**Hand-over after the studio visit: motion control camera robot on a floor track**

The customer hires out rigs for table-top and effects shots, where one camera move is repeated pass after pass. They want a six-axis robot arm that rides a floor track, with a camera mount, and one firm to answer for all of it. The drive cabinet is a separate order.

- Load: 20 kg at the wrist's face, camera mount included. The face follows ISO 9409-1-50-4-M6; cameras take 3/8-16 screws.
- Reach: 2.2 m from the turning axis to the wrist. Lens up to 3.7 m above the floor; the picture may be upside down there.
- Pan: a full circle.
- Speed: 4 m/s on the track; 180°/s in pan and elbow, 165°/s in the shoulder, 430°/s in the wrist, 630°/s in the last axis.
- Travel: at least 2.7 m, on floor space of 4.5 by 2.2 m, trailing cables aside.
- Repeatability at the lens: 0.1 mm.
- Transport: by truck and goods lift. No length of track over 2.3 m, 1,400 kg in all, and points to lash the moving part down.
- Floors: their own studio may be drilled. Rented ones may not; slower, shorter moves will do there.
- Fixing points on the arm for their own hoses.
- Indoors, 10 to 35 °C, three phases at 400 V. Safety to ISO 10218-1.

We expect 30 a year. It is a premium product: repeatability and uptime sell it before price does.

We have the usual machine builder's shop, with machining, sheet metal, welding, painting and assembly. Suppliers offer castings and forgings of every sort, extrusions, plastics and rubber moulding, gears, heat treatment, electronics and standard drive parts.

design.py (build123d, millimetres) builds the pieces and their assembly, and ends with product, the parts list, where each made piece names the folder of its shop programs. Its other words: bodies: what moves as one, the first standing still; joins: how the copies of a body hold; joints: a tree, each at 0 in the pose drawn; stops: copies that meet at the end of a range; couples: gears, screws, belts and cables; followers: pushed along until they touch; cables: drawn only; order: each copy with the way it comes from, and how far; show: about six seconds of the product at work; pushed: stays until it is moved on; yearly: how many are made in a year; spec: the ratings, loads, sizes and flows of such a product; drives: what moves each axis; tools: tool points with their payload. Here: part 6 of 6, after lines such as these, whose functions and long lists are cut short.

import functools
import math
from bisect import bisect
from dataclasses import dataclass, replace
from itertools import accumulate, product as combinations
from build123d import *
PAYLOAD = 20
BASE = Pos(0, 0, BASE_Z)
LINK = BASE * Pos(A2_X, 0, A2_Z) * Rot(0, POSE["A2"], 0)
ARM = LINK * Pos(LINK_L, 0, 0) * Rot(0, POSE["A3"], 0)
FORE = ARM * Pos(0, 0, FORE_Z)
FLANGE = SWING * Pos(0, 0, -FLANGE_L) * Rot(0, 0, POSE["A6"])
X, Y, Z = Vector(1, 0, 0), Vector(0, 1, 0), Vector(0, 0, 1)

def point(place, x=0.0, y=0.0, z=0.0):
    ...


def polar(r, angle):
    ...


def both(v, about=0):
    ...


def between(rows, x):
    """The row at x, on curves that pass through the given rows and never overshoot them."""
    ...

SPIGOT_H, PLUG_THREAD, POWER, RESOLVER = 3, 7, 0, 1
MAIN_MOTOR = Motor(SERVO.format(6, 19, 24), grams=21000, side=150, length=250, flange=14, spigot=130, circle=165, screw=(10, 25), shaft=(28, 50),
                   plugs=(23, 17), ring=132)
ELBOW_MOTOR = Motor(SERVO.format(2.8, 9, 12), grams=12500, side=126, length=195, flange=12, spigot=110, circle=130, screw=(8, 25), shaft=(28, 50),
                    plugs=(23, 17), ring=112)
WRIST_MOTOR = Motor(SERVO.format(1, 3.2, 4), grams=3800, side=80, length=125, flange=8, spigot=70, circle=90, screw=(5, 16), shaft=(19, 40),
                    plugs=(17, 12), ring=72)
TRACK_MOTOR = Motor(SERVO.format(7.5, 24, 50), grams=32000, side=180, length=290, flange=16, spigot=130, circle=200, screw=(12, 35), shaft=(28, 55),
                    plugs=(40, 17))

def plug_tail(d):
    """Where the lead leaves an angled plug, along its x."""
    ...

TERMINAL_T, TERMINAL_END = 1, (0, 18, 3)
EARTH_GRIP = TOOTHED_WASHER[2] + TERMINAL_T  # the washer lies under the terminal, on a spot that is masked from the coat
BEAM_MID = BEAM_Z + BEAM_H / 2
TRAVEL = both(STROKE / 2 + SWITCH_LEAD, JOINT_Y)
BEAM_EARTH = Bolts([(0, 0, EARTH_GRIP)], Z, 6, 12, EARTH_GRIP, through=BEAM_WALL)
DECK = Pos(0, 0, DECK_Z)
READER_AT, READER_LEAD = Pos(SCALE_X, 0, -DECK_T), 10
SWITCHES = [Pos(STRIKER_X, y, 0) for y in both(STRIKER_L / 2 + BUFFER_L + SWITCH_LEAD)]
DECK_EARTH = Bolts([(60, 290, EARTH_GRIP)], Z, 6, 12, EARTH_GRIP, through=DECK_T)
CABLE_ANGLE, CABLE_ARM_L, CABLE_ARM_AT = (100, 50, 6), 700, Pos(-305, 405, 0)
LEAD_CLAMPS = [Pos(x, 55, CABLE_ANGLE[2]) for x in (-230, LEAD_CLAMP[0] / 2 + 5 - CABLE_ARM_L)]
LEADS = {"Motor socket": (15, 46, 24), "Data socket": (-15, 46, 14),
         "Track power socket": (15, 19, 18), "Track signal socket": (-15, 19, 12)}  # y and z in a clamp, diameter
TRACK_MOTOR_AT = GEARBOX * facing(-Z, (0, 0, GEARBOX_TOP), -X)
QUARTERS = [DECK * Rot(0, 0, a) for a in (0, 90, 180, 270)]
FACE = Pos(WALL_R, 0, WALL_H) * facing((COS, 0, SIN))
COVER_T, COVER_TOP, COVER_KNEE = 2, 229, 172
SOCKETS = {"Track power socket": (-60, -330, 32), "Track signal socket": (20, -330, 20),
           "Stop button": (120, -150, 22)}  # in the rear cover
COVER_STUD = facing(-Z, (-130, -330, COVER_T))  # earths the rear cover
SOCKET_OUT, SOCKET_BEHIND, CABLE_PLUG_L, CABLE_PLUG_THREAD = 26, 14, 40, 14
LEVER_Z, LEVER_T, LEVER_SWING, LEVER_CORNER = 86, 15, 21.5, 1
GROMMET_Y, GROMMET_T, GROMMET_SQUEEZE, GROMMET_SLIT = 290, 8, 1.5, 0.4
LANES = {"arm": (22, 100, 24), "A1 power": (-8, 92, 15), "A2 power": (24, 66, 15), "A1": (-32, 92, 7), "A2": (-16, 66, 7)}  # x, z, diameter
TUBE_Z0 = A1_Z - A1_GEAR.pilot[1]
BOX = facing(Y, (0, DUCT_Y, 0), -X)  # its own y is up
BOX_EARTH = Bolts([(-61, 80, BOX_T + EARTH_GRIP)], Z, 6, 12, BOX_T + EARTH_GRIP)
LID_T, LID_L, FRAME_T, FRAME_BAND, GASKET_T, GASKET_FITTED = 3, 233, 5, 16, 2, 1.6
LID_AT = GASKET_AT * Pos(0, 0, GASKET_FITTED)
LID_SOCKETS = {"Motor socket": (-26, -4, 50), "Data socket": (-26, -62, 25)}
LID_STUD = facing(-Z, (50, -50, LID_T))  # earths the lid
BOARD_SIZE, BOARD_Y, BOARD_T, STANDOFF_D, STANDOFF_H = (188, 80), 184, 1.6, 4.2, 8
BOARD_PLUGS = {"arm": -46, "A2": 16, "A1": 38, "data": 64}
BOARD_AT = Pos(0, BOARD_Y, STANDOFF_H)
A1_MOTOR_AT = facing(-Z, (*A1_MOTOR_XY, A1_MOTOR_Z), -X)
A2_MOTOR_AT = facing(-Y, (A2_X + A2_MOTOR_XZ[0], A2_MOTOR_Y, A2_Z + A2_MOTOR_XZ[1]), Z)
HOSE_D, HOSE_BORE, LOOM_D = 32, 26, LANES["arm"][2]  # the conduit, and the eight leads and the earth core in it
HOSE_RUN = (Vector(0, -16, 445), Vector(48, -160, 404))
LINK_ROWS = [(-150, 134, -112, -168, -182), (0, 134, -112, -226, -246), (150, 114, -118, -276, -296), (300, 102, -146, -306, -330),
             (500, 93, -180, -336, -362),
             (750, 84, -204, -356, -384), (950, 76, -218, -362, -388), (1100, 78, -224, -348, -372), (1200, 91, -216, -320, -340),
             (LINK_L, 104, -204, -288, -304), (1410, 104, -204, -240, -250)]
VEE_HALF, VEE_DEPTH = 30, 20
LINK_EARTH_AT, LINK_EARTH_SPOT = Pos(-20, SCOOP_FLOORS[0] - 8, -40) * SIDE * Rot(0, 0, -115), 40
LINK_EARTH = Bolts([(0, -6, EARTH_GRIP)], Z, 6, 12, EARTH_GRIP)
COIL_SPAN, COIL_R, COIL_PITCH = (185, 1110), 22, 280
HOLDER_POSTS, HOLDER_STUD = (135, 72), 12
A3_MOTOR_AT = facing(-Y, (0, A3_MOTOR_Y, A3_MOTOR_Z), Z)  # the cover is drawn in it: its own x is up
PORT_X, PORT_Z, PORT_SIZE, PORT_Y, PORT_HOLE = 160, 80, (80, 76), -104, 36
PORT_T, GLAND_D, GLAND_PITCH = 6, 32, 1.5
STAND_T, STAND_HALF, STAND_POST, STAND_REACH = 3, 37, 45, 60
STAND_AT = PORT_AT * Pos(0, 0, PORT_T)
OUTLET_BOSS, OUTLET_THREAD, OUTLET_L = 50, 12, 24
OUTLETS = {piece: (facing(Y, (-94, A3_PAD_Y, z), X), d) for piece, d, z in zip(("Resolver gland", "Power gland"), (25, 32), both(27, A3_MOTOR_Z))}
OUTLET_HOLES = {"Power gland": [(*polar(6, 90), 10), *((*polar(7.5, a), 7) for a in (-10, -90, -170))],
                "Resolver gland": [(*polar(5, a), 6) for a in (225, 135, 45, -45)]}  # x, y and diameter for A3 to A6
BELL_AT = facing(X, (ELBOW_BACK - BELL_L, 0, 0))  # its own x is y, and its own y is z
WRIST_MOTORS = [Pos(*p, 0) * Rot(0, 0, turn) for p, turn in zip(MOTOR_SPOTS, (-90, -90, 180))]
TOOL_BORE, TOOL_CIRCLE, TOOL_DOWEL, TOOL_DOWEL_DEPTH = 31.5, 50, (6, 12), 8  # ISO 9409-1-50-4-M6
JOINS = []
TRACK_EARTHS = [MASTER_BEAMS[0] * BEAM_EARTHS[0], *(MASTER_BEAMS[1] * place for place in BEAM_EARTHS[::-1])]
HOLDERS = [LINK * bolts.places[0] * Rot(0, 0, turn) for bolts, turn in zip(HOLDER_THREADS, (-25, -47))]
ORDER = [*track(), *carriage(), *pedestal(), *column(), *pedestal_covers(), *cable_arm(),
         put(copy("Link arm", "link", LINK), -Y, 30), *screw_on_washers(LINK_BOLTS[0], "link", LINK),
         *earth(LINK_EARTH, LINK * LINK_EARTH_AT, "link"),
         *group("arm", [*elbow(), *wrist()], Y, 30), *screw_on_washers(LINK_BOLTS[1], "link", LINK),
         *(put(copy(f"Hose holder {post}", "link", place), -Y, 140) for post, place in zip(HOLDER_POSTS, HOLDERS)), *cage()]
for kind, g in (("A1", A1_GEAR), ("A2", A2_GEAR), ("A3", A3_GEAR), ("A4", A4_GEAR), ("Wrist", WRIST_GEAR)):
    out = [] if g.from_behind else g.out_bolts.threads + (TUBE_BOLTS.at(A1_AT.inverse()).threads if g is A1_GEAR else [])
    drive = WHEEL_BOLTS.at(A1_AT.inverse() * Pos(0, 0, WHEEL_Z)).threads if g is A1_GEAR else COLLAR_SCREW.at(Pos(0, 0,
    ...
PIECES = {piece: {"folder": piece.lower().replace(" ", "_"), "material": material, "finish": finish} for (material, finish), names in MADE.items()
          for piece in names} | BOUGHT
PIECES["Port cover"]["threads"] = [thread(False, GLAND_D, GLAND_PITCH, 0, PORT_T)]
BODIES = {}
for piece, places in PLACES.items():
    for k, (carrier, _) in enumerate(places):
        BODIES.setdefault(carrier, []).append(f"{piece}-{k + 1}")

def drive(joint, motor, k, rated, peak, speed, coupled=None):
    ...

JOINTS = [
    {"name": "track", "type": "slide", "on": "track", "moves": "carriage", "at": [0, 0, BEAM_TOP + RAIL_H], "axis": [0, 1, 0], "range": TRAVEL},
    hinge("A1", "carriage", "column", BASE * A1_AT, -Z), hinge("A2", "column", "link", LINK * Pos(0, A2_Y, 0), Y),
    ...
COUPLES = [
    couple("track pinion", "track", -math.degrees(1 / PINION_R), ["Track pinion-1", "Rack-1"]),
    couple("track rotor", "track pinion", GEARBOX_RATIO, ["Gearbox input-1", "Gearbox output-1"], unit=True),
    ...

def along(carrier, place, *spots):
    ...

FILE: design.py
def cable(d, *runs, finish="black rubber", inside=0):
    """A cable along straight runs from corner to corner; each corner is rounded at six times the diameter, or less where its runs are short.
    One that lies in a loom takes the bends of the loom, whose diameter is given as inside."""
    carriers, spots = zip(*(corner for run in runs for corner in run))
    legs = [b - a for a, b in zip(spots, spots[1:])]
    ways = [leg.normalized() for leg in legs]
    turns = [0, *(math.tan(math.radians(a.get_angle(b)) / 2) for a, b in zip(ways, ways[1:])), 0]
    through = [[carriers[0], spots[0], ways[0]]]
    for k in range(1, len(legs)):
        radius = min(6 * max(d, inside), *(0.97 * legs[j].length / max(turns[j] + turns[j + 1], 0.01) for j in (k - 1, k)))
        through += [[carriers[k], spots[k] + ways[j] * (side * radius * turns[k]), ways[j]]
                    for j, side in ((k - 1, -1), (k, 1))][:1 + (radius * turns[k] > 1)]
    return {"d": d, "finish": finish, "through": [*through, [carriers[-1], spots[-1], ways[-1]]]}


def into_plug(spec, carrier, place, k, run):
    """The last run of a lead, into a motor's POWER or RESOLVER plug."""
    x, y, z = plug_tail(spec.plugs[k])
    return along(carrier, place * spec.sockets[k], (x + run, y, z), (x, y, z))


def socket_back(place, wall, spot, run, shift=(0, 0)):
    x, y = spot[0] + shift[0], spot[1] + shift[1]
    return along("carriage", place, (x, y, -SOCKET_BEHIND), (x, y, -SOCKET_BEHIND - run))


def from_board(plug, run):
    x = BOARD_PLUGS[plug]
    return along("carriage", BASE * BOX * BOARD_AT, (x, -BOARD_SIZE[1] / 2, 6), (x, -BOARD_SIZE[1] / 2 - run, 6))


def up_the_tube(lane, x, y, floor, top):
    """Through the duct's grommet, across the base and up through A1."""
    u, z, _ = LANES[lane]
    return [*along("carriage", BASE, (u, GROMMET_Y + 20, z), (u, GROMMET_Y - GROMMET_T - 25, z), (x, y, floor), (x, y, TUBE_Z0 + 6)),
            *along("column", BASE, (x, y, top))]


def into_earth(seat, run, carrier="carriage"):
    x, y, z = TERMINAL_END
    return along(carrier, seat * Pos(0, 0, -TERMINAL_T), (x, y + run, z), (x, y, z))


def coil(x):
    """Where the hose lies in the link's hollow."""
    _, _, inner, _, ridge = between(LINK_ROWS, x)
    swell = min(1, min(x - COIL_SPAN[0], COIL_SPAN[1] - x) / COIL_PITCH)
    y, z = polar(COIL_R * swell * swell * (3 - 2 * swell), 360 * (x - COIL_SPAN[0]) / COIL_PITCH)
    return x, (inner + ridge + VEE_DEPTH) / 2 + y, z


def from_cabinet(piece, panel, wall, run, *bends):
    """From a plug on the carriage through the clamps on the cable arm, and down on the floor."""
    (x, y, _), (side, z, d), end = (LID_SOCKETS | SOCKETS)[piece], LEADS[piece], wall + SOCKET_OUT + CABLE_PLUG_L
    inner, outer = (DECK * CABLE_ARM_AT * place for place in LEAD_CLAMPS)
    drop = point(outer, -70 - z - d, side, z)
    floor = Vector(drop.X, drop.Y + 2 * z - 60, d / 2)
    return cable(d, along("carriage", panel, (x, y, end), (x, y, end + run)), along("carriage", Location(), *bends),
                 along("carriage", inner, (130, side, z), (20, side, z)), along("carriage", outer, (-20, side, z)),
                 along("carriage", Location(), drop, floor, floor - X * 200))


def through_elbow(piece, k):
    """A lead from the hose's gland over the wrist's shafts, and out through its hole in a gland."""
    (place, _), (x, y, d), power = OUTLETS[piece], OUTLET_HOLES[piece][k], piece == "Power gland"
    u, v = (0, 0) if power and not k else polar(LOOM_D / 2 - d / 2, 50 * k - 10 if power else 188 + 46 * k)
    hole = point(place, x, y)
    rear = [(hole.X, u - 8, hole.Z + 8)] if power else [(-30, 14 + u, 96 + v), (hole.X + 4, 40, hole.Z)]
    return d, [*along("elbow", ARM, (PORT_X + u, PORT_Y - PORT_T - 4, PORT_Z + v), (PORT_X + u, u - 2, PORT_Z + v), (70, u - 2, 100 + v), *rear),
               *along("elbow", ARM * place, *((x, y, z) for z in (-OUTLET_THREAD - 32, OUTLET_L, OUTLET_L + (40, 50, 50, 32)[k])))]


EARTH = "green plastic"


def cables():
    lid, rear = BASE * BOX * LID_AT, QUARTERS[1] * FACE
    power, data = LID_SOCKETS.values()
    track_power, track_signal, button = SOCKETS.values()
    a1, a2, a3 = BASE * A1_MOTOR_AT, BASE * A2_MOTOR_AT, ARM * A3_MOTOR_AT
    wrist_motors = [FORE * BELL_AT * spot for spot in WRIST_MOTORS]
    hollow = [coil(x) for x in range(COIL_SPAN[0] + 103, COIL_SPAN[1] - 60, COIL_PITCH // 10)]
    lid_stud, cover_stud = lid * LID_STUD * Pos(0, 0, LID_T + EARTH_GRIP), rear * COVER_STUD * Pos(0, 0, COVER_T + EARTH_GRIP)
    rise, notch = HOSE_RUN
    clamp = rise + (notch - rise) * 0.8
    loom = [*socket_back(lid, LID_T, power, 35), *up_the_tube("arm", rise.X, rise.Y, 50, rise.Z), *along("column", BASE, clamp)]
    shoulder = [*along("column", BASE, notch, (110, -314, 395)), *along("link", HOLDERS[0], *((x, 0, HOLDER_POSTS[0]) for x in (-32, 0, 32)))]
    strap_a, strap_b, track_earth = (place * BEAM_EARTH.places[0] for place in TRACK_EARTHS)
    found = [
        from_cabinet("Motor socket", lid, LID_T, 150, (30, 690, 690), (-60, 640, 440)),
        from_cabinet("Data socket", lid, LID_T, 100, (30, 625, 700), (-60, 590, 470)),
        from_cabinet("Track power socket", rear, COVER_T, 95, (-140, 560, 400)),
        from_cabinet("Track signal socket", rear, COVER_T, 55, (-170, 510, 400)),
        cable(LOOM_D, loom),
        cable(HOSE_D, loom[-1:], shoulder,
              along("link", LINK, (125, -229, -21), (215, -214, 0), *hollow, (1120, -280, -5)),
              along("link", HOLDERS[1], *((x, 0, HOLDER_POSTS[1]) for x in (-80, 0, 25))), along("elbow", ARM, (76, -313, 105)),
              along("elbow", ARM * STAND_AT, *((0, 0, z) for z in (STAND_REACH + 54, STAND_REACH + 2, 4)))),
        cable(15, socket_back(lid, LID_T, power, 25, (16, -8)), up_the_tube("A1 power", -23, 8, 50, 440),
              into_plug(MAIN_MOTOR, "column", a1, POWER, 110)),
        cable(15, socket_back(lid, LID_T, power, 25, (0, -18)), up_the_tube("A2 power", 10, 24, 50, 430), along("column", BASE, (5, 160, 450)),
              into_plug(MAIN_MOTOR, "column", a2, POWER, 60)),
        cable(7, from_board("A1", 54), up_the_tube("A1", -10, 27, 70, 470), into_plug(MAIN_MOTOR, "column", a1, RESOLVER, 80)),
        cable(7, from_board("A2", 80), up_the_tube("A2", 25, 8, 70, 410), along("column", BASE, (-15, 150, 440)),
              into_plug(MAIN_MOTOR, "column", a2, RESOLVER, 85)),
        cable(6, from_board("arm", 4), socket_back(lid, LID_T, power, 27, (-14, -12))[::-1]),
        cable(6, from_board("data", 69), socket_back(lid, LID_T, data, 30)[::-1]),
        cable(4, socket_back(lid, LID_T, power, 22, (-16, 0)), along("carriage", BASE * BOX, (-92, 112, 22), (-90, 142, 16), (-62, 140, 17)),
              into_earth(BASE * BOX * BOX_EARTH.places[0], 14), finish=EARTH),
        cable(4, socket_back(lid, LID_T, power, 16, (12, 10)), along("carriage", lid, (20, -2, -30), (30, -100, -20)), into_earth(lid_stud, 30), finish=EARTH),
        cable(4, socket_back(rear, COVER_T, track_power, 40, (-9, 0)), along("carriage", rear, (-100, -400, -40)), into_earth(cover_stud, 45), finish=EARTH),
        cable(4, loom, shoulder, along("link", LINK, (25, -250, 35), (-45, -225, 20), (-25, -205, -35), (40, -200, -20), (40, -176, -66)),
              into_earth(LINK * LINK_EARTH_AT * LINK_EARTH.places[0], 5, "link"), finish=EARTH, inside=HOSE_D),
        cable(6, into_earth(strap_a, 45, "track")[::-1], into_earth(strap_b, 45, "track"), finish=EARTH),
        cable(6, along("track", track_earth, (0, BEAM_MID - 3, 700), (0, BEAM_MID - 3, 60)), into_earth(track_earth, 70, "track"), finish=EARTH),
        cable(5, socket_back(rear, COVER_T, track_power, 60, (0, -10)), along("carriage", DECK, (110, 330, 60), (100, 370, 16), (60, 365, 6)),
              into_earth(DECK * DECK_EARTH.places[0], 25), finish=EARTH),
        cable(16, socket_back(rear, COVER_T, track_power, 110), into_plug(TRACK_MOTOR, "carriage", TRACK_MOTOR_AT, POWER, 120)),
        cable(7, socket_back(rear, COVER_T, track_signal, 90, (-4, 0)), into_plug(TRACK_MOTOR, "carriage", TRACK_MOTOR_AT, RESOLVER, 120)),
        cable(6, socket_back(rear, COVER_T, track_signal, 100, (0, -5)), along("carriage", DECK * READER_AT, (0, 0, 110), (0, 0, 0))),
        cable(5, socket_back(rear, COVER_T, track_signal, 60, (0, 5)), along("carriage", rear, (*button[:2], -75), (*button[:2], -36))),
        *(cable(5, socket_back(rear, COVER_T, track_signal, 70, (4, shift)), along("carriage", DECK * place, (0, 0, 80), (0, 0, 18)))
          for shift, place in zip(both(3), SWITCHES)),
    ]
    for kind, piece in ((POWER, "Power gland"), (RESOLVER, "Resolver gland")):
        found.append(cable(*through_elbow(piece, 0), into_plug(ELBOW_MOTOR, "elbow", a3, kind, 35)))
        found += [cable(*through_elbow(piece, k + 1), into_plug(WRIST_MOTOR, "elbow", wrist_motors[k], kind, 60)) for k in (0, 1)]
        found.append(cable(*through_elbow(piece, 3), along("elbow", ARM, (-150 + 14 * kind, 150, -60), (-160 + 14 * kind, 70, -96)),
                           into_plug(WRIST_MOTOR, "elbow", wrist_motors[2], kind, 60 + 14 * kind)))
    return found


# Electrics. The cabinet, with computer, seven drives and safety board, stands apart and is left out.
# Drive rail: three phases of 400 V, 40 A, from the cabinet's mains contactor; 565 V DC link.
# Brake rail: 24 V, 8 A, from the cabinet's supply through the safety board's brake outputs.
# Signal rail: 24 V, 2 A, from the same supply, whose battery holds it up until the brakes have stopped the arm and the turns are stored.
# The resolver board has its own fuse, and makes 15 V, 5 V and 3.3 V from that rail.
# A1 and A2 motors with brakes: a drive of 45 A peak each; motor socket, then a lead of 4 x 4 + 2 x 1 mm2 up the cable tube.
# A3 motor and brake: a drive of 22 A peak; motor socket, then a lead of 4 x 2.5 + 2 x 0.75 mm2 through the hose and the power gland.
# A4, A5 and A6 motors with brakes: a drive of 10 A peak each; the same way, with a lead of 4 x 1 + 2 x 0.5 mm2 each.
# Resolvers and winding sensors of A1 to A6: a converter each on the resolver board, and a screened lead each;
# A1 and A2 up the cable tube, the others through the hose and the resolver gland.
# No plug lies on the way. Each lead comes with its motor's plug on one end and loose crimp contacts on the other, is drawn in tail first
# from its motor down to the connector box, and has its contacts clicked into the motor socket or the board's plug there.
# The leads of A3 to A6 are drawn as one loom up to the column's clamp, and as their hose from there to the elbow
# Resolver board: all six angles to the drives at 8 kHz, by RS-422 through the data socket.
# Track motor and brake: a drive of 45 A peak; track power socket, then 4 x 6 + 2 x 1 mm2 to the M40 plug.
# Track resolver and both limit switches: the track drive's inputs, by the track signal socket.
# Scale reader: one channel to the track drive's position loop, the other to the safety board, by the track signal socket.
# Stop button: two channels to the safety board, by the track signal socket; it brakes all seven axes and drops the mains contactor.
# It is for service. The stop buttons on the cabinet and the operator's desk, out of the arm's reach, the pendant's enabling switch
# and the input for the set's guard or scanner lie in the same two channels. The safety board also watches each axis's range.
# Earth: a core in every motor lead to its motor's case, and a lead from each power socket to an earth screw, on the base and on the deck.
# The box lid and the rear cover have a stud and a lead each, and the link arm a screw for an earth core out of the hose.
# The track has a lead of 10 mm2 from the cabinet to its second section, and a strap across the joint.
# The camera and its lens motor run on their own batteries.
# The four leads from the cabinet trail on the floor beside the track, from the cable arm. They are cut short there
CABLES = cables()

product = {
    "name": "Motion control camera robot on a floor track",
    "yearly": 30,
    "pieces": PIECES,
    "bodies": BODIES,
    "joins": JOINS,
    "joints": JOINTS,
    "stops": [*({"joint": "track", "at": end, "between": [f"Buffer-{k + 1}", f"Stop block-{k + 1}"]} for k, end in enumerate(TRAVEL)),
              *({"joint": "stop lever", "at": 2 * LEVER_SWING * k, "between": [f"Stop pad-{k + 1}", "Base-1"]} for k in (0, 1))],
    "followers": [{"joint": "stop lever", "between": ["Stop lever-1", "Stop dog-1"], "pushed": True}],
    "couples": COUPLES,
    "drives": [drive("track", "Track", 1, 2400, 7000, 4000), drive("A1", "Main", 1, 1950, 4900, 180), drive("A2", "Main", 2, 2900, 7000, 165),
               drive("A3", "Elbow", 1, 1000, 2900, 180),
               drive("A4", "Wrist", 1, 125, 300, 430), drive("A5", "Wrist", 2, 120, 300, 430, "A4"), drive("A6", "Wrist", 3, 115, 280, 630, "A5")],
    "tools": [{"on": "Tool flange-1", "at": FLANGE.position, "payload_kg": PAYLOAD}],
    "cables": CABLES,
    "order": ORDER,
    "show": [{"move": {"track": -1000, "A1": -50, "A2": 45, "A3": -25, "A5": -20, "A6": 45}, "seconds": 1.5},
             {"move": {"track": 200, "A1": 0, "A2": 85, "A3": -20, "A4": 20, "A5": -65, "A6": 75}, "seconds": 1.5},
             {"move": {"track": 1400, "A1": 55, "A2": 40, "A3": -75, "A4": -25, "A5": 25, "A6": 120}, "seconds": 1.8},
             {"move": {"track": 0, "A1": 0, "A2": 0, "A3": 0, "A4": 0, "A5": 0, "A6": 0}, "seconds": 1.7}],
    # The mass is an estimate: 530 kg for the arm, the rest for track, carriage and pedestal.
    "spec": {"grams": 1150000, "volts": 400, "mates": [["Tool flange-1", f"PCD {TOOL_CIRCLE}"]]},
}
